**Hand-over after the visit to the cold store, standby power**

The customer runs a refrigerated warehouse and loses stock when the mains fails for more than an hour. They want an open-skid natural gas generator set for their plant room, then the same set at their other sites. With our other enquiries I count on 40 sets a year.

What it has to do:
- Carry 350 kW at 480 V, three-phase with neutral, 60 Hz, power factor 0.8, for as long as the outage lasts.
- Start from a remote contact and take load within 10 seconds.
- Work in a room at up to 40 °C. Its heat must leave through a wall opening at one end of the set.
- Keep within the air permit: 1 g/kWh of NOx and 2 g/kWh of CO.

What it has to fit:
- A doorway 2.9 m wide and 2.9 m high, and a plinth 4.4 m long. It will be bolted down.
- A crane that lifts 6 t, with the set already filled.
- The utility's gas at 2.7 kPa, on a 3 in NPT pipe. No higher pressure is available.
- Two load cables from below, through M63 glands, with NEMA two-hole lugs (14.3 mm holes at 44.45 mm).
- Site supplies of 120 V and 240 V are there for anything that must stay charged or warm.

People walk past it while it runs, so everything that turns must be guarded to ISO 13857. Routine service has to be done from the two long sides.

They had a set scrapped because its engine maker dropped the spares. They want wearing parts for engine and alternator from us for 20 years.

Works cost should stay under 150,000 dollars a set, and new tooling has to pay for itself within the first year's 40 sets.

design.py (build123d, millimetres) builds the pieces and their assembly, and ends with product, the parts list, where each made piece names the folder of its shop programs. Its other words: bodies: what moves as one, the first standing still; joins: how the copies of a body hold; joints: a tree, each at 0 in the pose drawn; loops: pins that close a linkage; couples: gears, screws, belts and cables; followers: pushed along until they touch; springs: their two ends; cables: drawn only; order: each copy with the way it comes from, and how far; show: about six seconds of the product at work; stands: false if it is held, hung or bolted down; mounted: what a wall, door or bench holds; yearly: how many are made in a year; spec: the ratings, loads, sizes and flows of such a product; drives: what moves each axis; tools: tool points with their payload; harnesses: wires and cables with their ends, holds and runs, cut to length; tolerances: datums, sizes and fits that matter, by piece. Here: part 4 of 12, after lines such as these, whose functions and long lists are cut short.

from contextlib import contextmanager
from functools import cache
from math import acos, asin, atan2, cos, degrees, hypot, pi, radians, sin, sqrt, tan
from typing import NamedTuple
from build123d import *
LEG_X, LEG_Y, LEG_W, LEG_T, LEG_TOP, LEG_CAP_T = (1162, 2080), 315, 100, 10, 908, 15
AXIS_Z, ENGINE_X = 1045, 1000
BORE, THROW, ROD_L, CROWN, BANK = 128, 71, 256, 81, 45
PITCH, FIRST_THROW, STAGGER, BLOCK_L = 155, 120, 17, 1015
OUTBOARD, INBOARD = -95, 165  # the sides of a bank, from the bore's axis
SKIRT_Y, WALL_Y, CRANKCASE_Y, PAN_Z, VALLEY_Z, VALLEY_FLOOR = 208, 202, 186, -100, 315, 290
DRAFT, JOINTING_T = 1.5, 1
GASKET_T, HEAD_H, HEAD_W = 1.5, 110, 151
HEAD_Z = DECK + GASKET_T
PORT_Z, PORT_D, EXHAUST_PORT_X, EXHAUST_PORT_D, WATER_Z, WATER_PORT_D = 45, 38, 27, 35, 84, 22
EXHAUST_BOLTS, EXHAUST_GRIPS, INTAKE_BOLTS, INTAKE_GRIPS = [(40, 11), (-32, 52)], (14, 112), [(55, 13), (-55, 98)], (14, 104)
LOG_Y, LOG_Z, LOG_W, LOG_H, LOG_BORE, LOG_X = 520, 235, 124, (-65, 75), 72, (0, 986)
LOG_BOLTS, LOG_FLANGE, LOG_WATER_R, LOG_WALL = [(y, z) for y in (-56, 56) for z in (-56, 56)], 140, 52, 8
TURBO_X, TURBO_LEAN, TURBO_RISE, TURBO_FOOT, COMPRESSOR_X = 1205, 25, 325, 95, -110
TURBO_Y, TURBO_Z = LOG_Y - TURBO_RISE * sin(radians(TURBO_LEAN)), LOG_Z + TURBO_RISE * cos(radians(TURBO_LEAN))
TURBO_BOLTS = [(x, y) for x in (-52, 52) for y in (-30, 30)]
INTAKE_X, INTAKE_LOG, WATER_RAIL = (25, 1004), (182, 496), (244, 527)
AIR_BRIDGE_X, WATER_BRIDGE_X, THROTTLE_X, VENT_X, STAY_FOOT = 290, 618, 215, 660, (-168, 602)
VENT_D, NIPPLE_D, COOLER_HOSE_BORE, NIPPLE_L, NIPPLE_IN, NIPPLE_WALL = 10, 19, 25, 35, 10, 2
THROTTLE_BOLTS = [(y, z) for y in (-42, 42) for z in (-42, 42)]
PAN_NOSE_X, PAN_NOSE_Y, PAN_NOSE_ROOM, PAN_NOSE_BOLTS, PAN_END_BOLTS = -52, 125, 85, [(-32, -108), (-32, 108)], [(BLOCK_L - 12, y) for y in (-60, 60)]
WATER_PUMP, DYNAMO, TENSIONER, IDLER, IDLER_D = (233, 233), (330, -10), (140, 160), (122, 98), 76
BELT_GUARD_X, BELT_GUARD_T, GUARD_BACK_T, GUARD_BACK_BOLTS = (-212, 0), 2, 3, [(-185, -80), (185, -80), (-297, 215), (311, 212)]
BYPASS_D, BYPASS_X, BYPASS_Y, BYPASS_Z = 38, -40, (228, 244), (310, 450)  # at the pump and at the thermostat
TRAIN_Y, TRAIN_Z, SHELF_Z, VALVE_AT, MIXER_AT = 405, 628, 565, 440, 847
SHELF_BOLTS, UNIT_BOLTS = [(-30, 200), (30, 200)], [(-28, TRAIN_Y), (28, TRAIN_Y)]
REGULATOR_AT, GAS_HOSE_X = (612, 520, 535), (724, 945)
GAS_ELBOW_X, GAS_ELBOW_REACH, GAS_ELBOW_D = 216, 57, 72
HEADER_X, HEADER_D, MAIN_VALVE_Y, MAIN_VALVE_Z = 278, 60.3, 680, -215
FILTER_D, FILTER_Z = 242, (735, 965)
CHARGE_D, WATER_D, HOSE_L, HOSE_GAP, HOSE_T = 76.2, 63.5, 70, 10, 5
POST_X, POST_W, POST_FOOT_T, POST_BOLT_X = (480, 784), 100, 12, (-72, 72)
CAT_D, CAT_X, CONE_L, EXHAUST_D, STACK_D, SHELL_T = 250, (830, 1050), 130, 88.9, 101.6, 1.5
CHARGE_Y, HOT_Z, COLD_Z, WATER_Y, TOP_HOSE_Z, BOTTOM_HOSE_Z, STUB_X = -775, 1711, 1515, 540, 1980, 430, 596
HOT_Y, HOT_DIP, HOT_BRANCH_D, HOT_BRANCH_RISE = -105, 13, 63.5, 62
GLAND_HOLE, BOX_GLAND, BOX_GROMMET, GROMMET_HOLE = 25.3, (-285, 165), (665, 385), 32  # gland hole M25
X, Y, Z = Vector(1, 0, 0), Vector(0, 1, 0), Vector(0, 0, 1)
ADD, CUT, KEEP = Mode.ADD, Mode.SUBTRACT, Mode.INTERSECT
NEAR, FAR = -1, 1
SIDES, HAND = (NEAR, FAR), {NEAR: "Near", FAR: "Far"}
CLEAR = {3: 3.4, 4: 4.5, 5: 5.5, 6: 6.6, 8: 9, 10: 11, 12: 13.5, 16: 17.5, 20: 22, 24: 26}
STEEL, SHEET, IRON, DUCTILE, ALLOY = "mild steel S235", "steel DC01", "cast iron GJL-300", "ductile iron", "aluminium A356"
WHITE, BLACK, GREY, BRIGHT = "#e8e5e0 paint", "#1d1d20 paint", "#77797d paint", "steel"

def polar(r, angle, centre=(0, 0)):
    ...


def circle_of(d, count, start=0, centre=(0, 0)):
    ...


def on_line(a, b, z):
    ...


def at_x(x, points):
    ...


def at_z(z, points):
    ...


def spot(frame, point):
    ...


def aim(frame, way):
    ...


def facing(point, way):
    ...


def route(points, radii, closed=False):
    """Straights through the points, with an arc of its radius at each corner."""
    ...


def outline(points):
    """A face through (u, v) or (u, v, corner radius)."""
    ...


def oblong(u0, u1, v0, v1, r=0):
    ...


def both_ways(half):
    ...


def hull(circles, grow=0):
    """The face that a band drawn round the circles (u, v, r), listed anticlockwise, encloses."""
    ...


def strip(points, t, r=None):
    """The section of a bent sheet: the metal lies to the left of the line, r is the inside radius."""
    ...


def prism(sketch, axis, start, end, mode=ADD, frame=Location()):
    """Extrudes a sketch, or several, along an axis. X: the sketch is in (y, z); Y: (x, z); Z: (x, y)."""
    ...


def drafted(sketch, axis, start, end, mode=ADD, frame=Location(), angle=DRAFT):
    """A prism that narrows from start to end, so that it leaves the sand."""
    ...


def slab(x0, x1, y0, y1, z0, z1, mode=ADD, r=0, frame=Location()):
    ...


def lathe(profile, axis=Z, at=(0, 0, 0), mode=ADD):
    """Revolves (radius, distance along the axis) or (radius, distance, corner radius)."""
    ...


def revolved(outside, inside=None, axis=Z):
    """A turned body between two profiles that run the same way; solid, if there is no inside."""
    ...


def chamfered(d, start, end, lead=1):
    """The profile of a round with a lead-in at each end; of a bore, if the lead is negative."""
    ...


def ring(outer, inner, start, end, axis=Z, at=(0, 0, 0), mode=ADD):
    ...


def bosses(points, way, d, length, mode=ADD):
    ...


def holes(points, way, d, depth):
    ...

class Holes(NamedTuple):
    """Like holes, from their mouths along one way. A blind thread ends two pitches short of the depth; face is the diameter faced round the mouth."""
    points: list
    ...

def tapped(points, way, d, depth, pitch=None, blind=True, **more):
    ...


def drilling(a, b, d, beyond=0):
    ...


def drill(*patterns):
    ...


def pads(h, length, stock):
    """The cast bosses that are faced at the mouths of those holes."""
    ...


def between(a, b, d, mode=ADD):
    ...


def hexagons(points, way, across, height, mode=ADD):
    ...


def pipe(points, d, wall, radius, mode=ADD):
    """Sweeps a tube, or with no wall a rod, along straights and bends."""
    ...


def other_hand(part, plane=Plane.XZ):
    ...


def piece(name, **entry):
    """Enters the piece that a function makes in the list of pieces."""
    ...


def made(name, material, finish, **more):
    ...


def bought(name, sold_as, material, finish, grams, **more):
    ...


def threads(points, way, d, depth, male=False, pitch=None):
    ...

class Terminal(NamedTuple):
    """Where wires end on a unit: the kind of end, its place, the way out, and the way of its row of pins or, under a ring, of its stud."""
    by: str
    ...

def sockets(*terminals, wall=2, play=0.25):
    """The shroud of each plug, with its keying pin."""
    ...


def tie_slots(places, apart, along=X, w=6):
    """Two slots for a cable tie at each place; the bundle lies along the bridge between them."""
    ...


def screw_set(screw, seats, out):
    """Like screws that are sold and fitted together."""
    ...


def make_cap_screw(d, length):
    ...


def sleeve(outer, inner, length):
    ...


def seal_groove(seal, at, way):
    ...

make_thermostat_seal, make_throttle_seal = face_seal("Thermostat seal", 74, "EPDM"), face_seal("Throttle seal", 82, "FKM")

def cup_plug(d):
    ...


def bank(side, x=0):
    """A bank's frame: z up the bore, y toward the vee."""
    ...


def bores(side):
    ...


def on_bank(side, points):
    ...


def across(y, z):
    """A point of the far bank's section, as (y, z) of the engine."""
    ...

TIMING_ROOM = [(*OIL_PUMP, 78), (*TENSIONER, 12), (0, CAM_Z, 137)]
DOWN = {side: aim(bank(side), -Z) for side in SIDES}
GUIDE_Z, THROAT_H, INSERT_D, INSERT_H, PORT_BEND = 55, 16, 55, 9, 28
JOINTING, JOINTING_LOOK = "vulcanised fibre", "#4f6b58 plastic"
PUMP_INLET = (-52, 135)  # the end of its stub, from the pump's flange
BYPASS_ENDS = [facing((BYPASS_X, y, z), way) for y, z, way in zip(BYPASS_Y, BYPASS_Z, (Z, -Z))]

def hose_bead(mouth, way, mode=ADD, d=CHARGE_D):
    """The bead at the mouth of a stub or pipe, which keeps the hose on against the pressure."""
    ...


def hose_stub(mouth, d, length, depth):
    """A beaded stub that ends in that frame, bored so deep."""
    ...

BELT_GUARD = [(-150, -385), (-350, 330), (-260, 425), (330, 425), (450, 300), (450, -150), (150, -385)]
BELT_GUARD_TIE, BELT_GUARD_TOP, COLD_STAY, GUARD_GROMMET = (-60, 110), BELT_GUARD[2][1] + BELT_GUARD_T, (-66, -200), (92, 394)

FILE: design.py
@made("Belt guard", SHEET, WHITE)
def make_belt_guard():
    with BuildPart() as p:
        prism(strip(BELT_GUARD, BELT_GUARD_T, 4), X, BELT_GUARD_X[0], BELT_GUARD_X[1] - 1)
        prism(hull([(PUMP_INLET[0], WATER_PUMP[1], 45), (0, WATER_PUMP[1], 45)]), Y, 400, 500, CUT)
        prism(tie_slots([BELT_GUARD_TIE], 16), Z, BELT_GUARD_TOP - 5, BELT_GUARD_TOP, CUT)
        holes([(BYPASS_X, BYPASS_Y[1], BELT_GUARD_TOP)], -Z, BYPASS_D + 22, BELT_GUARD_T)
        holes([(*COLD_STAY, BELT_GUARD_TOP)], -Z, CLEAR[8], BELT_GUARD_T)
    return p.part


@made("Belt guard back", STEEL, WHITE)
def make_belt_guard_back():
    """It lies on the block's face round the timing cover, the sump's nose, the pump and the charging alternator, and is folded forward as the guard's floor."""
    with BuildPart() as p:
        t, (half, floor) = GUARD_BACK_T, BELT_GUARD[-1]
        prism([on_line(*BELT_GUARD[:2], floor + 2 * t), *((*q, 4) for q in BELT_GUARD[1:-1]), on_line(*BELT_GUARD[-2:], floor + 2 * t)], X, -t, 0)
        prism(hull(TIMING_ROOM, 36) & outline(oblong(-400, 400, PAN_Z, 400)), X, -t, 0, CUT)
        prism(both_ways([(PAN_NOSE_Y + 4, PAN_Z + 60), (PAN_NOSE_Y + 4, PAN_Z - 122, 40)]), X, -t, 0, CUT)
        for centre, d in ((WATER_PUMP, 134), (DYNAMO, 148), (GUARD_GROMMET, GROMMET_HOLE), *((q, CLEAR[8]) for q in GUARD_BACK_BOLTS)):
            holes([(0, *centre)], -X, d, t)
        prism(strip([(BELT_GUARD_X[0], floor), (0, floor), (0, floor + 3 * t)], t), Y, -half, half)
    return p.part


# ---------------------------------------------------------------- manifolds and turbochargers
OUTWARD = {side: aim(bank(side), -Y) for side in SIDES}

EXHAUST_FACE, INTAKE_FACE, LOG_FLANGE_T, LOG_NOSE, LOG_PLUG_D = OUTBOARD - JOINTING_T, INBOARD + JOINTING_T, 22, LOG_X[0] - 16, 40
# Coolant comes by hose from the block to the front of each log, and leaves the elbow to the water rail by a hose and, from its jacket's top, by the turbocharger's bearing housing
LOG_INLET = {s: tapped([(LOG_X[0] + 26, s * (LOG_Y - 51.5), LOG_Z - 54.5)], -DOWN[s], 33, 20, 2, False, face=54) for s in SIDES}
LOG_PLUG = {s: Holes([(LOG_NOSE, s * LOG_Y, LOG_Z - 18)], X, LOG_PLUG_D, 12) for s in SIDES}


def log_end(side):
    """The frame of the joint to the elbow: z leans toward the turbocharger."""
    return Pos(LOG_X[1], side * LOG_Y, LOG_Z) * Rot(side * TURBO_LEAN, 0, 0)


def exhaust_screws(side):
    return [Holes(on_bank(side, [(x, OUTBOARD - grip - over, HEAD_Z + z)]), -OUTWARD[side], CLEAR[10], grip + over, counterbore=(18, over)) for (x, z), grip, over in zip(EXHAUST_BOLTS, EXHAUST_GRIPS, (16, 24))]


def exhaust_holes(side):
    return [*exhaust_screws(side), LOG_INLET[side],
            tapped([spot(log_end(side), q) for q in at_x(0, LOG_BOLTS)], -X, 10, LOG_FLANGE_T + 2), Holes([spot(log_end(side), (0, 0, LOG_WATER_R))], -X, 14, LOG_FLANGE_T)]


@cache
def exhaust_casting(side, stock=0):
    """A water-cooled log on six necks."""
    y, frames, centre = side * LOG_Y, bores(side), (0, side * LOG_Y, LOG_Z)
    section = lambda wall: oblong(y + wall - LOG_W / 2, y - wall + LOG_W / 2, LOG_Z + LOG_H[0] + wall, LOG_Z + LOG_H[1] - wall, 55 - wall)
    with BuildPart() as jacket:
        prism(section(LOG_WALL), X, LOG_X[0] + 10, LOG_X[1] - LOG_FLANGE_T)
        ring(LOG_BORE + 2 * LOG_WALL, 0, LOG_X[0] + 42, LOG_X[1], X, centre, CUT)
        slab(LOG_X[0] + 42, LOG_X[1], y - side * 22, y - side * LOG_W, LOG_Z - LOG_W, LOG_Z + 32, CUT)
    with BuildPart() as p:
        prism(section(0), X, *LOG_X)
        fillet(p.faces().sort_by(Axis.X)[0].edges(), 10)
        plugs = [Vector(frame.position.X + 8, y, LOG_Z) for frame in frames]
        bosses(plugs, side * Y, 40, LOG_W / 2 + 8)  # the core plugs are cast blind
        bosses([q + Vector(62, side * 40, 30) for q in plugs[:-1]], side * Y + Z * 0.75, 24, 30)
        prism(oblong(-LOG_FLANGE / 2, LOG_FLANGE / 2, -LOG_FLANGE / 2, LOG_FLANGE / 2 + 8, 16), X, -LOG_FLANGE_T - 6, stock, frame=log_end(side))
        for frame in frames:
            head = frame * Pos(0, OUTBOARD, HEAD_Z)
            prism(oblong(-50, 62, -1, 108, 12), Y, -EXHAUST_GRIPS[0] - 2, stock - JOINTING_T, frame=head)
            prism([(-8, 18), (-24, 18, 20), (-120, 100), (-66, 161), (-8, 111)], X, EXHAUST_PORT_X - 28, EXHAUST_PORT_X + 28, frame=head)
            prism(hull([(*EXHAUST_BOLTS[1], 13), (EXHAUST_PORT_X - 26, EXHAUST_BOLTS[1][1], 6)]), Y, -EXHAUST_GRIPS[1] - 2, -8, frame=head)
        if side == FAR:  # a web ties the last neck to the flange
            prism([(-8, 52), (-64, 52), (-120, 100), (-66, 161), (-8, 105)], X, -48, EXHAUST_PORT_X, frame=head)
        bosses([(LOG_NOSE, y, LOG_Z + 46)], X, 36, 24)
        bosses(LOG_PLUG[side].points, X, LOG_PLUG_D + 14, 24)
        pads(LOG_INLET[side], 18, stock)
        for q in plugs:
            lugs = [(q.X + x, y + side * 8, LOG_Z - 64) for x in (-82, -22)]
            bosses(lugs, side * Y, 26, 40)
            prism(oblong(lugs[0][0], lugs[1][0], LOG_Z - 69, LOG_Z - 50), Y, y + side * 8, y + side * 40)
        add(jacket.part, mode=CUT)
        holes(LOG_PLUG[side].points, X, LOG_PLUG_D - 8, 30)
        ring(LOG_BORE, 0, LOG_X[0] + 50, LOG_X[1] + stock, X, centre, CUT)
        for frame in frames:
            way = [spot(frame, (EXHAUST_PORT_X, OUTBOARD - out, HEAD_Z + PORT_Z)) for out in (-10, 14)]
            pipe([*way, (way[0].X, y, LOG_Z)], EXHAUST_PORT_D + 3, 0, PORT_BEND, CUT)
    return p.part


def exhaust_manifold(side):
    with BuildPart() as p:
        add(exhaust_casting(side))
        drill(LOG_PLUG[side], *exhaust_holes(side))
    return p.part


@made("Near exhaust manifold", DUCTILE, WHITE)
def make_near_exhaust_manifold():
    return exhaust_manifold(NEAR)


@made("Far exhaust manifold", DUCTILE, WHITE)
def make_far_exhaust_manifold():
    return exhaust_manifold(FAR)


HEAD_ROW = [PITCH * (k - 2.5) for k in range(6)]
LOG_SCREWS = [([(u + x, OUTBOARD - grip, z) for u in HEAD_ROW], grip, length) for (x, z), grip, length in zip(EXHAUST_BOLTS, EXHAUST_GRIPS, (30, 130))]


@bought("Manifold screw set", "set of twelve exhaust manifold screws ISO 4762, six M10 x 30 and six M10 x 130, 10.9", "alloy steel", "zinc steel", 700,
        threads=[t for seats, grip, length in LOG_SCREWS for t in threads([Vector(q) + Y * grip for q in seats], Y, 10, length - grip, True)])
def make_manifold_screw_set():
    with BuildPart() as p:
        add([screw_set(make_cap_screw(10, length), seats, -Y) for seats, _, length in LOG_SCREWS])
    return p.part


def port_gasket(span, height, bolts, *ports):
    """One strip for the six heads of a bank. Each port is (x, z, diameter)."""
    with BuildPart() as p:
        prism([oblong(u + span[0], u + span[1], 0, height, 10) for u in HEAD_ROW], Z, 0, JOINTING_T)
        slab(HEAD_ROW[0], HEAD_ROW[-1], 30, 60, 0, JOINTING_T)
        for x, z, d in (*ports, *((*q, CLEAR[10]) for q in bolts)):
            holes([(u + x, z, 0) for u in HEAD_ROW], Z, d, JOINTING_T)
    return p.part


HOT_JOINTING, HOT_JOINTING_LOOK = "graphite", "#4a4c50 plastic"  # expanded graphite on a tanged core


@made("Exhaust gasket", HOT_JOINTING, HOT_JOINTING_LOOK)
def make_exhaust_gasket():
    return port_gasket((-48, 60), 76, EXHAUST_BOLTS, (EXHAUST_PORT_X, PORT_Z, EXHAUST_PORT_D + 3))


@made("Intake gasket", JOINTING, JOINTING_LOOK)
def make_intake_gasket():
    return port_gasket((-68, 68), HEAD_H, INTAKE_BOLTS, (0, PORT_Z, PORT_D + 2), (0, WATER_Z, WATER_PORT_D))


@made("Elbow gasket", HOT_JOINTING, HOT_JOINTING_LOOK)
def make_elbow_gasket():
    with BuildPart() as p:
        prism(oblong(-LOG_FLANGE / 2, LOG_FLANGE / 2, -LOG_FLANGE / 2, LOG_FLANGE / 2, 16), X, 0, JOINTING_T)
        for points, d in (([(0, 0)], LOG_BORE + 2), ([(0, LOG_WATER_R)], 14), (LOG_BOLTS, CLEAR[10])):
            holes(at_x(0, points), X, d, JOINTING_T)
    return p.part


ELBOW_L, ELBOW_H, ELBOW_FLANGE_T, ELBOW_BEND = TURBO_X - LOG_X[1], TURBO_RISE - TURBO_FOOT - JOINTING_T, 14, 130
ELBOW_SEATS, ELBOW_SEAT_D = [(1.4 * y, 1.4 * z) for y, z in LOG_BOLTS], 80
ELBOW_RETURN = tapped([(ELBOW_L - 104, 0, 145)], X, 33, 26, 2, False, face=54)
# The elbow leans, so its jacket is highest on the outboard side: that port vents it, and the other is plugged
JACKET_TOP, ELBOW_VENT_X = ELBOW_H - 28, ELBOW_L - 88
ELBOW_VENTS = tapped([(ELBOW_VENT_X, s * 47, JACKET_TOP - 5) for s in SIDES], X, 12, 23, 1.5, counterbore=(22, 4))
ELBOW_VENT_WAYS = Holes(ELBOW_VENTS.points, X, 9, 60)
ELBOW_HOLES = [Holes(at_x(JOINTING_T, LOG_BOLTS), X, CLEAR[10], ELBOW_FLANGE_T - JOINTING_T), tapped([(ELBOW_L + x, y, ELBOW_H) for x, y in TURBO_BOLTS], -Z, 10, 20), ELBOW_RETURN]


def elbow_body(wall, start, top):
    with BuildPart() as p:
        side = outline([(-60, -62), (ELBOW_L - 20, -62, 110), (ELBOW_L + 96, 110, 70), (ELBOW_L + 56, ELBOW_H + 60), (ELBOW_L - 60, ELBOW_H + 60), (ELBOW_L - 105, 67, 45), (-60, 67)])
        prism(Face(side.outer_wire().offset_2d(-wall)) if wall else side, Y, wall - LOG_W / 2, LOG_W / 2 - wall)
        fillet([e for e in p.edges() if abs(e.center().Y) > 1 and e.center().X > -40 and e.center().Z < ELBOW_H + 40], 55 - wall)
        slab(start, 2 * ELBOW_L, -LOG_W, LOG_W, -LOG_W, top, KEEP)
    return p.part


def elbow_outside(stock=0):
    half = LOG_FLANGE / 2
    with BuildPart() as inlet:
        for s in SIDES:
            drafted(oblong(-2, ELBOW_FLANGE_T + 3, -half, half), Y, 0, s * half, angle=1)
        prism(oblong(-half, half, -half - 1, half + 1, 16), X, JOINTING_T - stock, 2 * ELBOW_FLANGE_T, KEEP)
    with BuildPart() as outlet:
        for s in SIDES:
            drafted(oblong(ELBOW_L - 76, ELBOW_L + 76, ELBOW_H - 21, ELBOW_H + 3), Y, 0, s * 64, angle=1)
        slab(ELBOW_L - 77, ELBOW_L + 77, -64, 64, 0, ELBOW_H + stock, KEEP, 34)
    with BuildPart() as p:
        add(elbow_body(0, 5, ELBOW_H - 5))
        add([inlet.part, outlet.part])
        for s in SIDES:
            drafted(oblong(ELBOW_VENT_X + 1, ELBOW_L - 24, JACKET_TOP - 20, JACKET_TOP + 11, 3), Y, 0, s * 61, angle=1)
        pads(ELBOW_RETURN, 24, stock)
    return p.part


def elbow_cores(reach):
    """The way of the gas, and the coolant's room round it, each from that far outside."""
    way = [(-reach, 0, 0), (ELBOW_L, 0, 0), (ELBOW_L, 0, ELBOW_H + reach)]
    with BuildPart() as gas:
        pipe(way, LOG_BORE, 0, ELBOW_BEND)
    with BuildPart() as jacket:
        add(elbow_body(LOG_WALL, ELBOW_FLANGE_T, ELBOW_H - 28))
        bosses([Vector(ELBOW_RETURN.points[0]) - X * reach], X, 30.2, ELBOW_RETURN.depth + reach)
        bosses([(-reach, 0, LOG_WATER_R)], X, 14, ELBOW_FLANGE_T + reach)
        pipe(way, LOG_BORE + 2 * LOG_WALL, 0, ELBOW_BEND, CUT)
    return [gas.part, jacket.part]


@made("Turbo elbow", DUCTILE, WHITE)
def make_turbo_elbow():
    with BuildPart() as p:
        add(elbow_outside())
        add(elbow_cores(1), mode=CUT)
        holes(at_x(ELBOW_FLANGE_T, ELBOW_SEATS), X, ELBOW_SEAT_D, 6)
        drill(*ELBOW_HOLES, ELBOW_VENTS, ELBOW_VENT_WAYS)
    return p.part


TURBO_FLANGE, TURBO_FLANGE_T, STUD_IN, STUD_OUT, STUD_SLEEVE_L = oblong(-66, 66, -46, 46, 12), 12, 14, 35, 10


@bought("Turbine gasket", "turbine inlet gasket for a 132 x 92 foot: four layers of heat-resisting steel, beaded", "stainless steel 310", BRIGHT, 60)
def make_turbine_gasket():  # as the nuts squeeze it
    with BuildPart() as p:
        prism(TURBO_FLANGE, Z, 0, JOINTING_T)
        holes([(0, 0, 0)], Z, LOG_BORE, JOINTING_T)
        holes(at_z(0, TURBO_BOLTS), Z, CLEAR[10], JOINTING_T)
    return p.part


@bought("Turbine stud set", "set of four turbocharger studs M10 x 35, alloy 80A, for 800 C", "nickel alloy", BRIGHT, 120,
        threads=threads(at_z(0, TURBO_BOLTS), -Z, 10, STUD_IN, True) + threads(at_z(STUD_OUT, TURBO_BOLTS), -Z, 10, 20, True))
def make_turbine_stud_set():
    with BuildPart() as p:
        for at in at_z(0, TURBO_BOLTS):
            lathe([(0, -STUD_IN), *chamfered(10, -STUD_IN, STUD_OUT), (0, STUD_OUT)], at=at)
    return p.part


@bought("Stud sleeve", "exhaust stud extension sleeve 10.5 x 16 x 10, alloy A286", "stainless steel", BRIGHT, 9)
def make_stud_sleeve():  # doubles the length that the stud stretches over
    return sleeve(16, 10.5, STUD_SLEEVE_L)


@bought("Turbine nut", "all-metal locking exhaust nut M10, 14 across flats, alloy A286, silvered", "stainless steel", BRIGHT, 8, threads=threads([(0, 0, 0)], Z, 10, 9))
def make_turbine_nut():
    with BuildPart() as p:
        ring(16, 0, 0, 2)
        hexagons([(0, 0, 2)], Z, 14, 7)
        holes([(0, 0, 0)], Z, 10, 9)
    return p.part


TURBO_INLET_X, TURBO_OUTLET_X, VOLUTE_R = -195, 85, 60
# the far compressor delivers over its top, the near one under itself through a cast elbow
OUTLET_D, OUTLET_WAY = {NEAR: HOT_BRANCH_D, FAR: CHARGE_D}, {NEAR: (-X).rotate(Axis.Y, HOT_BRANCH_RISE), FAR: Vector(0, *polar(1, 180 - HOT_DIP))}
VOLUTE_END, OUTLET_KNEE = Vector(COMPRESSOR_X, *polar(VOLUTE_R, 90 - HOT_DIP)), Vector(COMPRESSOR_X, TURBO_Y + HOT_Y, -VOLUTE_R)
DELIVERY = {NEAR: [Vector(COMPRESSOR_X, 0, -VOLUTE_R), OUTLET_KNEE, OUTLET_KNEE + OUTLET_WAY[NEAR] * 108], FAR: [VOLUTE_END, VOLUTE_END + OUTLET_WAY[FAR] * 172]}


def oil_stubs(side):
    """The ends of the bearing housing's feed and drain, each with its diameter."""
    return [(facing(way * 112 - X * 53, way), d) for d, way in ((8, Vector(0, *polar(1, 90 + side * 85))), (16, Vector(0, *polar(1, 90 + side * 130))))]


def coolant_stubs(side):
    """The ends of the bearing housing's inlet and outlet."""
    return [facing((-80, *polar(118, 90 + side * lean)), -X) for lean in (-50, 35 if side == NEAR else 72)]


# Each scroll: its place along the shaft, then the radius of its middle line, half its height and half its width, at the tongue and at the throat
COMPRESSOR_SCROLL, TURBINE_SCROLL, SCROLL_SWEEP = (COMPRESSOR_X, (62, 24, 30), (66, 46, 46)), (0, (50, 22, 27), (56, 34, 39)), 330
WASTEGATE_R, WASTEGATE_DIP, WASTEGATE_X, WASTEGATE_LEVER_X = 140, 20, -70, 22


def scroll(sizes, throat, sense, beyond=()):
    """A volute that grows from its tongue to its throat, which lies at that angle; beyond: further sections."""
    x, first, last = sizes
    sections = []
    for share in (k / 11 for k in range(12)):
        angle, (r, high, wide) = throat - sense * SCROLL_SWEEP * (1 - share), (a + (b - a) * share for a, b in zip(first, last))
        plane = Plane((x, *polar(r, angle)), X, (0, *polar(sense, angle + 90)))
        sections.append(plane * Face(Wire([Edge.make_ellipse(wide + 0.01, high)])))
    loft(sections)
    if beyond:
        loft([sections[-1], beyond])


def wastegate(side):
    """A boost-fed diaphragm can, whose rod lifts a flap in the turbine's bypass."""
    angle = 90 - side * (90 + WASTEGATE_DIP)
    can, flap, x = polar(WASTEGATE_R, angle), polar(68, angle + side * 40), WASTEGATE_X
    lathe([(0, x - 24), (26, x - 24, 8), (30, x - 3), (35, x - 3), (35, x + 3), (30, x + 3), (26, x + 20, 6), (9, x + 20), (9, x + 28), (0, x + 28)], X, (0, *can))
    prism(hull([(*polar(70, angle), 22), (*can, 16)]), X, x - 2, x + 2)
    pipe([(x - 20, *can), (x - 75, *can), (COMPRESSOR_X - 28, *polar(70, angle))], 8, 0, 16)
    bosses([(x + 25, *can)], X, 7, WASTEGATE_LEVER_X - x - 20)
    hexagons([(WASTEGATE_LEVER_X - 24, *can)], X, 12, 14)
    prism(hull([(*can, 8), (*flap, 11)]), X, WASTEGATE_LEVER_X + 2, WASTEGATE_LEVER_X + 8)
    bosses([(-8, *flap)], X, 40, WASTEGATE_LEVER_X + 7)
    hexagons([(WASTEGATE_LEVER_X - 2, *flap)], X, 14, 17)


def turbocharger(side):
    foot, (start, onward, *_) = Rot(side * TURBO_LEAN, 0, 0) * Pos(0, 0, -TURBO_FOOT), DELIVERY[side]
    way, elbows = (onward - start).normalized(), [[(x, y, z), (-53, y, z), (-53, 0.3 * y, 0.3 * z)] for x, y, z in (stub.position for stub in coolant_stubs(side))]
    with BuildPart() as passages:
        bosses([(TURBO_INLET_X, 0, 0)], X, 76, 122)
        pipe(DELIVERY[side], OUTLET_D[side] - 8, 0, 42)
        bosses([(TURBO_OUTLET_X, 0, 0)], -X, EXHAUST_D - 10, 120)
        bosses([foot.position], aim(foot, Z), 60, TURBO_FOOT)
        bosses([spot(foot, q) for q in TURBO_BOLTS], aim(foot, Z), CLEAR[10], TURBO_FLANGE_T)
        ring(84, 60, -58, -48, X)  # the bearing housing's jacket
        for elbow in elbows:
            pipe(elbow, 6, 0, 10)
        for stub, d in oil_stubs(side):
            bosses([stub.position], aim(stub, -Z), d - 3, 25)
    with BuildPart() as scrolls:
        scroll(COMPRESSOR_SCROLL, degrees(atan2(start.Z, start.Y)), 1, Plane(start + way * 60, X, way) * Face(Wire.make_circle(OUTLET_D[side] / 2 + 2)))
        scroll(TURBINE_SCROLL, 270 + side * TURBO_LEAN, -1)
    with BuildPart() as p:
        lathe([(0, TURBO_INLET_X), (42, TURBO_INLET_X), (42, -164), (52, -164), (58, -146), (68, -132), (68, -80), (90, -80), (90, -68), (48, -62), (48, -44), (62, -43), (66, -40), (66, -34), (56, -30),
               (56, 40), (52, 44), (52, 50), (EXHAUST_D / 2, 50), (EXHAUST_D / 2, TURBO_OUTLET_X), (0, TURBO_OUTLET_X)], X)
        hexagons(at_x(-69, circle_of(156, 8, 22.5)), X, 12, 7)
        prism(TURBO_FLANGE, Z, 0, TURBO_FLANGE_T, frame=foot)
        slab(-41, 41, -38, 38, 10, 44, r=24, frame=foot)
        wastegate(side)
        pipe(DELIVERY[side], OUTLET_D[side], 0, 42)
        hose_bead(DELIVERY[side][-1], OUTLET_WAY[side], d=OUTLET_D[side])
        for stub, d in oil_stubs(side):
            bosses([stub.position], aim(stub, -Z), d, 70)
        for elbow in elbows:
            pipe(elbow, 8, 0, 10)
        add(scrolls.part)
        add(passages.part, mode=CUT)
    return p.part


@bought("Near turbocharger", "turbocharger with wastegate, 76 mm wheel, with delivery elbow", "cast iron and aluminium", WHITE, 17000)
def make_near_turbocharger():
    return turbocharger(NEAR)


@bought("Far turbocharger", "turbocharger with wastegate, 76 mm wheel, with straight delivery", "cast iron and aluminium", WHITE, 17000)
def make_far_turbocharger():
    return turbocharger(FAR)


# 660 L/min: the near bank's half crosses the arch at 2.9 m/s, and all of it runs forward in the far rail's gallery and out at 3.1 m/s
RAIL_BORE, INTAKE_BORE, ARCH_X, ARCH_BORE, ARCH_SPREAD, WATER_OUTLET, WATER_OUTLET_D, GALLERY_END = 44, 70, 610, 42, 12, (WATER_RAIL[0], 540), 68, VENT_X + 25
WATER_GALLERY = [(245.5, 491.5, 12), (311, 557, 10), (212, 557, 8), (212, 525, 10)]
WATER_GALLERY_WALL = [(242, 479.5), (325.5, 563, 16), (205, 563, 14), (205, 516.5)]
THERMOSTAT_BOLTS = circle_of(100, 2, 225, WATER_OUTLET)
MANIFOLD_SENSOR_PORT = tapped([(AIR_BRIDGE_X + 46, 0, INTAKE_LOG[1])], -X, 12, 25, 1.5, False, face=30)
POST_STAY_BOLT = (-32, 158)
POST_STAY_THREADS = tapped([(x + POST_STAY_BOLT[0], POST_STAY_BOLT[1], SHELF_Z) for x in POST_X], -Z, 12, 30, face=38)
ENGINE_VENTS = Holes([(VENT_X, s * WATER_RAIL[0], SHELF_Z) for s in SIDES], -Z, VENT_D, 18, reamed=True, face=26)
RAIL_RETURNS = tapped([(INTAKE_X[1], s * WATER_RAIL[0], WATER_RAIL[1]) for s in SIDES], -X, 33, 16, 2, False)
TURBO_RETURNS = tapped([(INTAKE_X[1] - 45, s * WATER_RAIL[0], SHELF_Z) for s in SIDES], -Z, 12, 18, 1.5, False, face=28)
STAY_THREAD = tapped([(WATER_BRIDGE_X, *STAY_FOOT)], -Z, 8, 20, face=30)
SHELF_PADS = [(x - 46, x + 46, s * 200 - 20, s * 200 + 20) for x in (VALVE_AT, MIXER_AT) for s in SIDES]
BOLT_LEDGE = 24


def rail_feeds(side):
    ways = [drilling(*(spot(frame, (0, INBOARD + out, HEAD_Z + z)) for out, z in ((0, WATER_Z), (33, 120))), 16, 9) for frame in bores(side)]
    return ways[0]._replace(points=[h.points[0] for h in ways])


def intake_screws(side):
    """Two to a head, on a diagonal across both ports; the long one goes through a boss in the log."""
    return [Holes(on_bank(side, [(x, INBOARD + grip, HEAD_Z + z)]), OUTWARD[side], CLEAR[10], grip - JOINTING_T, face=face) for (x, z), grip, face in zip(INTAKE_BOLTS, INTAKE_GRIPS, (0, 24))]


INTAKE_HOLES = [
    *(h for s in SIDES for h in intake_screws(s)),
    *map(rail_feeds, SIDES),
    tapped([(THROTTLE_X, y, INTAKE_LOG[1] + z) for y, z in THROTTLE_BOLTS], X, 8, 18, blind=False),
    tapped(at_x(INTAKE_X[0], THERMOSTAT_BOLTS), X, 8, 19),
    tapped([(x + u, s * v, SHELF_Z) for x in (VALVE_AT, MIXER_AT) for u, v in SHELF_BOLTS for s in SIDES], -Z, 8, 19),
    ENGINE_VENTS, RAIL_RETURNS, TURBO_RETURNS, STAY_THREAD, MANIFOLD_SENSOR_PORT, POST_STAY_THREADS,
]


def water_arch(d, mode=ADD):
    """The oval way from rail to rail, over both logs."""
    y, z = WATER_RAIL
    way = [Vector(q) for q in at_x(ARCH_X, both_ways([(y, z), (y - 39, z + 35)]))]
    section = Plane(way[0], X, way[1] - way[0]).location * hull([(s * ARCH_SPREAD / 2, 0, d / 2) for s in SIDES])
    sweep(section, route(way, [40] * len(way)), mode=mode)


@cache
def intake_casting(stock=0):
    """Two mixture logs and two water rails, each pair bridged."""
    (front, rear), (y, z) = INTAKE_X, WATER_RAIL
    section = [(JOINTING_T - stock, 0), (INTAKE_GRIPS[0] + stock, 0), (INTAKE_GRIPS[0] + stock, BOLT_LEDGE), (100, BOLT_LEDGE, 42), (100, 88, 36), (54, 166, 28), (3, 166, 30), (3, HEAD_H), (JOINTING_T - stock, HEAD_H)]
    with BuildPart() as p:
        for side in SIDES:
            prism([(side * u, v, *corner) for out, up, *corner in section for u, v in [across(INBOARD + out, HEAD_Z + up)]], X, front - stock, rear + stock)
        prism([oblong(*pad, 8) for pad in SHELF_PADS], Z, INTAKE_LOG[1] + 30, SHELF_Z + stock)
        prism(WATER_GALLERY_WALL, X, front - stock, GALLERY_END + 7)
        prism(hull([(*THERMOSTAT_BOLTS[1], 11), (*WATER_OUTLET, 42)]), X, front - stock, front + 26)
        bosses([(front, *WATER_OUTLET)], X, WATER_OUTLET_D + 13, 67)
        water_arch(ARCH_BORE + 14)
        pads(MANIFOLD_SENSOR_PORT, 10, stock)
        pads(POST_STAY_THREADS, 58, stock)
        pads(ENGINE_VENTS, 20, stock)
        pads(TURBO_RETURNS, 20, stock)
        pads(STAY_THREAD, 26, stock)
        bosses([(AIR_BRIDGE_X, -INTAKE_LOG[0], INTAKE_LOG[1])], Y, 80, 2 * INTAKE_LOG[0])
        lathe([(0, THROTTLE_X), (45, THROTTLE_X), (45, AIR_BRIDGE_X + 44, 24), (0, AIR_BRIDGE_X + 44)], X, (0, 0, INTAKE_LOG[1]))
        prism(oblong(-54, 54, INTAKE_LOG[1] - 54, INTAKE_LOG[1] + 54, 12), X, THROTTLE_X - stock, THROTTLE_X + 18)
        for side in SIDES:
            lathe([(0, front + 26), (INTAKE_BORE / 2, front + 26, 6), (INTAKE_BORE / 2, rear - 10, 6), (0, rear - 10)], X, (0, side * INTAKE_LOG[0], INTAKE_LOG[1]), CUT)
            pads(intake_screws(side)[1], INTAKE_GRIPS[1] - 5, stock)
            ring(RAIL_BORE, 0, front + (10 if side == NEAR else 30), rear - RAIL_RETURNS.depth, X, (0, side * y, z), CUT)
            for frame in bores(side):
                mouth = spot(frame, (0, INBOARD, HEAD_Z + PORT_Z))
                end = Vector(mouth.X, side * INTAKE_LOG[0], INTAKE_LOG[1])
                between(mouth + (mouth - end).normalized() * 14, end, PORT_D - 3, CUT)
        water_arch(ARCH_BORE, CUT)
        prism(WATER_GALLERY, X, front + 26, GALLERY_END, CUT)
        holes([(front - stock, *WATER_OUTLET)], X, WATER_OUTLET_D, 60 + stock)
        holes([(AIR_BRIDGE_X, -INTAKE_LOG[0], INTAKE_LOG[1])], Y, 64, 2 * INTAKE_LOG[0])
        holes([(THROTTLE_X - stock, 0, INTAKE_LOG[1])], X, 74, AIR_BRIDGE_X - THROTTLE_X + 22 + stock)
    return p.part


@made("Intake manifold", ALLOY, WHITE)
def make_intake_manifold():
    with BuildPart() as p:
        add(intake_casting())
        drill(*INTAKE_HOLES)
    return p.part


@bought("Core plug 40", "cup core plug DIN 443, 40", "steel", WHITE, 26)
def make_core_plug_40():
    return cup_plug(LOG_PLUG_D)


THROTTLE_UNIT, THROTTLE_L, BUTTERFLY_X = "electronic throttle 68 mm with rotary actuator 24 V and return spring", 150, -45


@bought("Throttle body", THROTTLE_UNIT, "aluminium", "aluminium", 2800)
def make_throttle_body():
    with BuildPart() as p:
        prism(oblong(-54, 54, -54, 54, 12), X, -10, 0)
        lathe([(0, 0), (44, 0), (44, -80), (CHARGE_D / 2, -80), (CHARGE_D / 2, -THROTTLE_L), (0, -THROTTLE_L)], X)
        bosses([(BUTTERFLY_X, 25, 0)], Y, 62, 85)
        hose_bead((-THROTTLE_L, 0, 0), -X)
        seal_groove(make_throttle_seal, (0, 0, 0), -X)
        holes([(0, 0, 0)], -X, 68, THROTTLE_L)
        holes([(BUTTERFLY_X, -44, 0)], Y, 10, 104)
        holes(at_x(0, THROTTLE_BOLTS), -X, CLEAR[8], 10)
    return p.part


@bought("Throttle plate", THROTTLE_UNIT, "stainless steel", BRIGHT, 120)
def make_throttle_plate():
    with BuildPart() as p:
        ring(67.6, 0, -1, 1, X)
        bosses([(0, -44, 0)], Y, 9.94, 103.9)
    return p.part


THERMOSTAT_OUTLET, THERMOSTAT_SENDER = (-20, WATER_RAIL[0] + 115, WATER_RAIL[1]), (-20, WATER_OUTLET[0], WATER_OUTLET[1] + 48)


@bought("Thermostat housing", "twin thermostat housing for 700 L/min, inlet 68, with two wax thermostats 54 mm, 71 C, and bypass", "aluminium", WHITE, 2700, threads=threads([THERMOSTAT_SENDER], -Z, 12, 12, pitch=1.5))
def make_thermostat_housing():
    with BuildPart() as p:
        y, z = WATER_OUTLET
        prism(oblong(y - 100, y + 48, z - 50, z + 48, 14), X, -62, INTAKE_X[0] - 8)
        prism(oblong(y - 48, y + 48, z - 50, z + 48, 14), X, 0, INTAKE_X[0])
        bosses([THERMOSTAT_OUTLET], -Y, WATER_D, 100)
        hose_bead(THERMOSTAT_OUTLET, Y, d=WATER_D)
        hose_stub(BYPASS_ENDS[1], BYPASS_D, 44, 70)
        seal_groove(make_thermostat_seal, (INTAKE_X[0], y, z), -X)
        slab(-54, 10, y - 93, y + 27, z - 26, z + 36, CUT, 30)
        holes([THERMOSTAT_OUTLET], -Y, WATER_D - 5, 115)
        holes([(INTAKE_X[0], y, z)], -X, WATER_OUTLET_D, 75)
        holes(at_x(INTAKE_X[0], THERMOSTAT_BOLTS), -X, CLEAR[8], 90)
        holes([THERMOSTAT_SENDER], -Z, 12, 30)
    return p.part


@bought("Manifold sensor", "manifold pressure and temperature sensor M12 x 1.5, 0.2 to 3 bar absolute, 5 V", "brass", "brass", 70, threads=threads([(0, 0, 0)], -Z, 12, 14, True, 1.5))
def make_manifold_sensor():  # behind the throttle
    with BuildPart() as p:
        revolved([(3, -38), (3, -14), (6, -14), (6, 0), (9, 10), (9, 35)])
        hexagons([(0, 0, 0)], Z, 22, 10)
    return p.part


# ---------------------------------------------------------------- gas train
SHELF_T, GAS_SHELF_TIE = 6, (0, 275)
UNIT_SOLE = SHELF_Z + SHELF_T - TRAIN_Z
UNIT_FEET = [(x, 0, UNIT_SOLE) for x, _ in UNIT_BOLTS]
NPT_2 = 25.4 / 11.5


@made("Gas shelf", STEEL, WHITE)
def make_gas_shelf():
    with BuildPart() as p:
        slab(-46, 46, 182, TRAIN_Y + 30, 0, SHELF_T, r=10)
        holes(at_z(0, SHELF_BOLTS + UNIT_BOLTS), Z, CLEAR[8], SHELF_T)
        prism(tie_slots([GAS_SHELF_TIE], 18, Y), Z, 0, SHELF_T, CUT)
    return p.part


@bought("Gas valve", "gas shut-off solenoid valve 2 in NPT, 24 V 30 W, normally closed", "aluminium", "#8d9096 paint", 3200,
        threads=threads(UNIT_FEET, Z, 8, 16) + threads([(-55, 0, 0)], X, HEADER_D, 22, pitch=NPT_2) + threads([(55, 0, 0)], -X, HEADER_D, 22, pitch=NPT_2))
def make_gas_valve():
    with BuildPart() as p:
        prism(oblong(-44, 44, UNIT_SOLE, 40, 14), X, -55, 55)
        lathe([(0, 28), (54, 28), (54, 50, 6), (36, 72, 10), (24, 94), (8, 94), (8, 160), (0, 160)])
        slab(-50, 50, -50, 50, 36, 46, r=14)
        hexagons([(x, y, 46) for x in (-41, 41) for y in (-41, 41)], Z, 10, 6)
        holes([(-55, 0, 0)], X, HEADER_D, 110)
        holes(UNIT_FEET, Z, 8, 16)
    return p.part


VALVE_SOCKET = Terminal("Superseal 2", (0, -38, 20), -Y, X)


@bought("Gas valve coil", "solenoid coil 24 V 30 W with retaining clip", "copper and epoxy", "#3f7a68 plastic", 450)
def make_gas_valve_coil():
    with BuildPart() as p:
        slab(-24, 24, -22, 22, 0, 56, r=10)
        sockets(VALVE_SOCKET)
        holes([(0, 0, 0)], Z, 16, 56)
    return p.part


def trim_socket(side):
    return Terminal("Superseal 2", (100, -side * 52, 0), -side * Y, X)


@bought("Near regulator", "zero-pressure gas regulator 2 in NPT with trim valve, left hand", "aluminium", "#4a494e paint", 4800, threads=threads([(55, 0, 0)], -X, HEADER_D, 20, True, NPT_2))
def make_near_regulator():
    with BuildPart() as p:
        centre, tilt = Vector(REGULATOR_AT[0] - VALVE_AT, TRAIN_Y - REGULATOR_AT[1], REGULATOR_AT[2] - TRAIN_Z), Rot(BANK, 0, 0)
        inlet, outlet = [(35, 0, 0), (125, 0, 0), centre], Vector(GAS_HOSE_X[0] + 30 - VALVE_AT, centre.Y, centre.Z)
        loft([Pos(centre) * tilt * Pos(0, 0, z) * outline([(*q, 18) for q in circle_of(d, 6)]) for z, d in ((-62, 150), (-28, 214), (28, 214), (66, 160))], ruled=True)
        pipe(inlet, HEADER_D, 0, 45)
        hexagons([(55, 0, 0)], X, 74, 20)
        between(centre, outlet, 32)
        bosses([trim_socket(NEAR).at], -Y, 36, 35)  # the trim valve's actuator
        sockets(trim_socket(NEAR))
        pipe(inlet, HEADER_D - 10, 0, 45, CUT)
        between(centre - X * 15, outlet, 26, CUT)
    return p.part


@bought("Far regulator", "zero-pressure gas regulator 2 in NPT with trim valve, right hand", "aluminium", "#4a494e paint", 4800, threads=threads([(55, 0, 0)], -X, HEADER_D, 20, True, NPT_2))
def make_far_regulator():
    return other_hand(make_near_regulator())


MIXER_OUTLET_X, MIXER_TOP, FUME_STUB = 95, 92, facing((-90, 28, 20), -X)


@bought("Near mixer", "air-valve gas mixer 200 kW, left hand", "aluminium", "#8a8d92 paint", 4200, threads=threads(UNIT_FEET, Z, 8, 16))
def make_near_mixer():
    with BuildPart() as p:
        gas = Vector(GAS_HOSE_X[1] - 21 - MIXER_AT, TRAIN_Y - REGULATOR_AT[1], REGULATOR_AT[2] - TRAIN_Z)
        riser, lid = Vector(136, gas.Y, 0), Vector(0, 0, -8)
        elbow, gallery = [gas, riser + Z * gas.Z, riser], [riser - Z * 30, riser + Z * 8, (100, -76, 8), (20, -30, 0)]
        slab(-68, 68, -58, 58, UNIT_SOLE, 56, r=14)
        # the air valve's diaphragm cover: ribbed, on a flange with six screws
        lathe([(0, 50), (68, 50), (68, 72), (56, 73), (48, 88, 10), (20, 91), (18, 97, 3), (0, 97)], -Y, lid)
        for angle in range(0, 360, 60):
            frame = Pos(lid) * Rot(0, angle, 0)
            prism([(-70, 16), (-95, 16), (-91, 48), (-76, 58), (-70, 58)], X, -2, 2, frame=frame)
            bosses([spot(frame, (64, -52, 0))], -Y, 20, 19)
            hexagons([spot(frame, (64, -71, 0))], -Y, 10, 6)
        slab(-80, 80, -32, 60, UNIT_SOLE - 20, UNIT_SOLE, CUT)
        # the idle valve's housing, with its cover and adjusting screw
        prism(oblong(-62, -4, -38, 30, 10), X, -108, -60)
        prism(oblong(-68, 2, -44, 36, 8), X, -116, -108)
        hexagons(at_x(-116, [(y, z) for y in (-58, -8) for z in (-34, 26)]), -X, 10, 5)
        bosses([(-90, -60, -4)], -Y, 24, 12)
        hexagons([(-90, -72, -4)], -Y, 13, 10)
        # the gas body, with the power screw on its end and the flanged hose elbow under it
        prism([(62, -54), (100, -58, 10), (118, -80, 10), (160, -80, 8), (160, -138, 8), (108, -138, 14), (62, -70)], Z, -30, 40)
        slab(riser.X - 30, riser.X + 28, riser.Y - 27, riser.Y + 27, -40, -30, r=8)
        slab(riser.X - 30, riser.X + 28, riser.Y - 27, riser.Y + 27, 40, 46, r=8)
        hexagons([riser + Vector(x, y, 46) for x in (-20, 20) for y in (-18, 18)], Z, 10, 5)
        bosses([riser + Vector(20, 0, 8)], X, 26, 12)
        hexagons([riser + Vector(32, 0, 8)], X, 14, 8)
        hexagons([riser - Z * 40], -Z, 41, 14)
        pipe(elbow, 32, 0, 22)
        ring(104, 0, 50, MIXER_TOP)
        ring(84, 0, 60, MIXER_OUTLET_X, X)
        bosses([FUME_STUB.position], X, NIPPLE_D, 24)
        holes([(0, 0, MIXER_TOP)], -Z, 94, 128)
        holes([(MIXER_OUTLET_X, 0, 0)], -X, 70, MIXER_OUTLET_X)
        holes([FUME_STUB.position], X, NIPPLE_D - 2 * NIPPLE_WALL, 70)
        pipe(elbow, 26, 0, 22, CUT)
        pipe(gallery, 27, 0, 20, CUT)
        holes(UNIT_FEET, Z, 8, 16)
    return p.part


@bought("Far mixer", "air-valve gas mixer 200 kW, right hand", "aluminium", "#8a8d92 paint", 4200, threads=threads(UNIT_FEET, Z, 8, 16))
def make_far_mixer():
    return other_hand(make_near_mixer())


@bought("Gas hose", "gas vapour hose 32 bore x 230", "rubber NBR", "black rubber", 190)
def make_gas_hose():
    return sleeve(44, 31.8, GAS_HOSE_X[1] - GAS_HOSE_X[0])


DUCT_DROP = hypot(TRAIN_Y - TURBO_Y, TRAIN_Z - TURBO_Z)
DUCT_L = TURBO_X + TURBO_INLET_X - MIXER_AT - MIXER_OUTLET_X


@bought("Inlet duct", "offset moulded intake hose 84 bore", "rubber EPDM", "black rubber", 320)
def make_inlet_duct():
    with BuildPart() as p:
        for d, mode in ((96, ADD), (83.8, CUT)):
            loft([Plane((x, 0, z), Y, X) * Face(Wire.make_circle(d / 2)) for x, z in ((-22, 0), (1, 0), (DUCT_L - 1, -DUCT_DROP), (DUCT_L + 22, -DUCT_DROP))], ruled=True, mode=mode)
    return p.part


FILTER_H, FILTER_T, FILTER_RIM = FILTER_Z[1] - FILTER_Z[0], 1.5, FILTER_D / 2 + 4
FILTER_BASE_LINE, FILTER_LID_LINE = [(53.48, -45), (53.48, 0), (FILTER_RIM, 0), (FILTER_RIM, 18)], [(FILTER_RIM, -18), (FILTER_RIM, 0), (CLEAR[8] / 2, 0)]
FILTER_BAR = (150, 20, 10)
FILTER_BAR_HOLE = tapped([(0, 0, 0)], Z, 8, FILTER_BAR[2], blind=False)


def spun(line):
    with BuildPart() as p:
        lathe(strip(line, FILTER_T, 2 * FILTER_T))
    return p.part


@made("Filter base", SHEET, BLACK)
def make_filter_base():
    return spun(FILTER_BASE_LINE)

@made("Filter bridge", STEEL, BLACK, threads=threads([(0, 0, 0)], Z, 8, 10))
def make_filter_bridge():
    with BuildPart() as p:
        Box(*FILTER_BAR, align=(Align.CENTER, Align.CENTER, Align.MIN))
        drill(FILTER_BAR_HOLE)
    return p.part


@bought("Air filter", "dry pleated air filter element 242 x 170 x 227", "filter paper", "#cfc3b6 plastic", 1300)
def make_air_filter():
    with BuildPart() as p:
        prism([polar(FILTER_D / 2 - 1 - 3 * (k % 2), 3 * k) for k in range(120)], Z, 0, FILTER_H - 3)
        holes([(0, 0, 0)], Z, 170, FILTER_H)
    return p.part


@made("Filter lid", SHEET, BLACK)
def make_filter_lid():
    return spun(FILTER_LID_LINE)


@piece("Filter rod", bought="ROD M8x250")
def make_filter_rod():
    with BuildPart() as p:
        bosses([(0, 0, 0)], -Z, 8, 250)
    return p.part


HEADER_DIP, HEADER_WALL, HEADER_BEND, PIPE_THREAD_L, BRANCH_L, COPE_START, COPE_GAP = TRAIN_Z - 42, 3.9, 92, 20, VALVE_AT - 35 - HEADER_X, 16, 0.2
HEADER_HOLE = Holes([(HEADER_X, TRAIN_Y, TRAIN_Z)], X, 48, HEADER_D)
NIPPLE_X = GAS_ELBOW_X + GAS_ELBOW_REACH - PIPE_THREAD_L
GAS_NIPPLE_L = VALVE_AT - 35 - NIPPLE_X
HEADER = [(GAS_ELBOW_X, NIPPLE_X - GAS_ELBOW_X - TRAIN_Y, TRAIN_Z), (GAS_ELBOW_X, -290, TRAIN_Z), (HEADER_X, -150, HEADER_DIP), (HEADER_X, 100, HEADER_DIP), (HEADER_X, 310, TRAIN_Z), (HEADER_X, MAIN_VALVE_Y, TRAIN_Z), (HEADER_X, MAIN_VALVE_Y, 300)]
MAIN_VALVE_BOLTS = [(MAIN_VALVE_Y + y, MAIN_VALVE_Z) for y in (-35, 35)]
STAY_X, VALVE_STAY_T = LEG_X[0] + LEG_W / 2 - ENGINE_X, 10


@made("Gas header", STEEL, BLACK, threads=threads(HEADER[:1], Y, HEADER_D, PIPE_THREAD_L, True, NPT_2) + threads(HEADER[-1:], Z, HEADER_D, PIPE_THREAD_L, True, NPT_2))
def make_gas_header():
    with BuildPart() as p:
        pipe(HEADER, HEADER_D, HEADER_WALL, HEADER_BEND)
        drill(HEADER_HOLE)
    return p.part


@made("Gas branch", STEEL, BLACK, threads=threads([(BRANCH_L, 0, 0)], -X, HEADER_D, PIPE_THREAD_L, True, NPT_2))
def make_gas_branch():
    with BuildPart() as p:
        ring(HEADER_D, HEADER_D - 2 * HEADER_WALL, COPE_START, BRANCH_L, X)
        holes([(0, -HEADER_D, 0)], Y, HEADER_D, 2 * HEADER_D)
    return p.part


@bought("Gas elbow", "malleable iron elbow 2 in NPT, class 150, ASME B16.3", "malleable iron", BLACK, 950,
        threads=[t for way in (X, Y) for t in threads([way * GAS_ELBOW_REACH], -way, HEADER_D, PIPE_THREAD_L + 2, pitch=NPT_2)])
def make_gas_elbow():
    with BuildPart() as p:
        bend = [X * GAS_ELBOW_REACH, (0, 0, 0), Y * GAS_ELBOW_REACH]
        pipe(bend, GAS_ELBOW_D - 2, 0, 36)
        for way in (X, Y):
            lathe(oblong(20, GAS_ELBOW_D / 2 + 3, GAS_ELBOW_REACH - 11, GAS_ELBOW_REACH, 2), way)
        pipe(bend, HEADER_D - 2 * HEADER_WALL, 0, 36, CUT)
        for way in (X, Y):
            holes([way * GAS_ELBOW_REACH], -way, HEADER_D, PIPE_THREAD_L + 2)
    return p.part


@bought("Gas nipple", f"black pipe nipple 2 in NPT x {GAS_NIPPLE_L}, schedule 40", "steel", BLACK, 800,
        threads=[t for z, way in ((0, Z), (GAS_NIPPLE_L, -Z)) for t in threads([(0, 0, z)], way, HEADER_D, PIPE_THREAD_L + 4, True, NPT_2)])
def make_gas_nipple():
    return sleeve(HEADER_D, HEADER_D - 2 * HEADER_WALL, GAS_NIPPLE_L)


MAIN_OUTLET_Z = 85
CONNECTOR_L = HEADER[-1][2] - MAIN_VALVE_Z - MAIN_OUTLET_Z + 2 * PIPE_THREAD_L


@bought("Gas connector", f"flexible braided gas connector 2 in, {CONNECTOR_L} long, with a male end and a female ground-joint union, 2 in NPT", "stainless steel", BRIGHT, 3100,
        threads=threads([(0, 0, 0)], Z, HEADER_D, PIPE_THREAD_L + 4, True, NPT_2) + threads([(0, 0, CONNECTOR_L)], -Z, HEADER_D, PIPE_THREAD_L + 4, pitch=NPT_2))
def make_gas_connector():  # both ends 2 in NPT, made up with gas thread sealant
    with BuildPart() as p:
        r, top = HEADER_D / 2, CONNECTOR_L
        revolved([(r, 0), (r, 48), (38, 48), (38, 72), (35, 75), (35, top - 105), (38, top - 102), (38, top - 78), (35, top - 78), (35, top)])
        for z, across_flats in ((28, 70), (top - 56, 92), (top - 20, 74)):
            hexagons([(0, 0, z)], Z, across_flats, 20)
        holes([(0, 0, 0)], Z, 52, top)
        holes([(0, 0, top)], -Z, HEADER_D, PIPE_THREAD_L + 4)
    return p.part


MAIN_VALVE_SOCKET = Terminal("Superseal 2", (112, 0, 42), Z, X)


@bought("Main gas valve", "main gas shut-off solenoid valve, inlet 3 in NPT, outlet 2 in NPT, 24 V 45 W, normally closed", "aluminium", "#8d9096 paint", 7500,
        threads=threads([(STAY_X + VALVE_STAY_T - HEADER_X, y - MAIN_VALVE_Y, 0) for y, _ in MAIN_VALVE_BOLTS], X, 10, 18) + threads([(0, 0, -85)], Z, 88.9, 30, pitch=25.4 / 8)
        + threads([(0, 0, MAIN_OUTLET_Z)], -Z, HEADER_D, PIPE_THREAD_L + 4, pitch=NPT_2))
def make_main_gas_valve():  # inlet 3 in NPT, outlet 2 in NPT
    with BuildPart() as p:
        back = STAY_X + VALVE_STAY_T - HEADER_X
        slab(back, -back, -58, 58, -55, 55, r=12)
        hexagons([(0, 0, -85)], Z, 104, 30)
        hexagons([(0, 0, MAIN_OUTLET_Z)], -Z, 80, 30)
        holes([(0, 0, MAIN_OUTLET_Z)], -Z, HEADER_D, PIPE_THREAD_L + 4)
        lathe([(0, 50), (50, 50), (50, 75), (26, 80), (26, 140, 5), (0, 140)], X)
        sockets(MAIN_VALVE_SOCKET)
        lathe([(0, -85), (44.45, -85), (44.45, -55), (26, -30), (26, MAIN_OUTLET_Z), (0, MAIN_OUTLET_Z)], mode=CUT)
        slab(back - 10, back, -60, 60, -90, 0, CUT)
        holes([(back, y - MAIN_VALVE_Y, 0) for y, _ in MAIN_VALVE_BOLTS], X, 10, 18)
    return p.part


@made("Gas valve stay", STEEL, WHITE)
def make_gas_valve_stay():
    with BuildPart() as p:
        prism(oblong(LEG_Y + 35, MAIN_VALVE_Y + 60, MAIN_VALVE_Z - 45, MAIN_VALVE_Z + 45, 8), X, 0, VALVE_STAY_T)
        holes(at_x(0, MAIN_VALVE_BOLTS), X, CLEAR[10], VALVE_STAY_T)
    return p.part


# ---------------------------------------------------------------- charge and coolant pipes, in the skid's coordinates
ENGINE = Pos(ENGINE_X, 0, AXIS_Z)
OUTLET = {s: spot(ENGINE * Pos(TURBO_X, s * TURBO_Y, TURBO_Z), DELIVERY[s][-1] + OUTLET_WAY[s] * HOSE_GAP) for s in SIDES}
PIPE_X, PIPE_WALL, CHARGE_BEND, WATER_BEND = STUB_X + HOSE_GAP, 3, 122, 127
HOT_START, HOT_TURN = Vector(1060, HOT_Y, HOT_Z), OUTLET[FAR] + OUTLET_WAY[FAR] * ((OUTLET[FAR].Y - HOT_Y) / cos(radians(HOT_DIP)))
HOT_PIPE, HOT_WAY = [(PIPE_X, CHARGE_Y, HOT_Z), (850, CHARGE_Y, HOT_Z), HOT_START, HOT_TURN, OUTLET[FAR]], (HOT_TURN - HOT_START).normalized()
HOT_BRANCH_L = (HOT_TURN - OUTLET[NEAR]).cross(HOT_WAY).Y / OUTLET_WAY[NEAR].cross(HOT_WAY).Y
HOT_TEE = Plane(OUTLET[NEAR] + OUTLET_WAY[NEAR] * HOT_BRANCH_L, Y, -OUTLET_WAY[NEAR]).location
HOT_PORT = Holes([spot(HOT_TEE, Z * 65)], OUTLET_WAY[NEAR], HOT_BRANCH_D + COPE_GAP, 65)
HOT_COPE = Holes([aim(HOT_TEE.inverse(), HOT_WAY) * -50], aim(HOT_TEE.inverse(), HOT_WAY), HOT_BRANCH_D + COPE_GAP, 110)
THROTTLE_MOUTH = spot(ENGINE, (THROTTLE_X - THROTTLE_L - HOSE_GAP, 0, INTAKE_LOG[1]))
COLD_PIPE = [(PIPE_X, CHARGE_Y, COLD_Z), (850, CHARGE_Y, COLD_Z), (870, 0, THROTTLE_MOUTH.Z), THROTTLE_MOUTH]
TOP_END = spot(ENGINE, THERMOSTAT_OUTLET) + Y * HOSE_GAP
TOP_PIPE = [(PIPE_X, WATER_Y, TOP_HOSE_Z), (860, WATER_Y, TOP_HOSE_Z), (TOP_END.X, WATER_Y, TOP_END.Z), TOP_END]
BOTTOM_END = spot(ENGINE, (PUMP_INLET[0], WATER_PUMP[0] + PUMP_INLET[1] + HOSE_GAP, WATER_PUMP[1]))
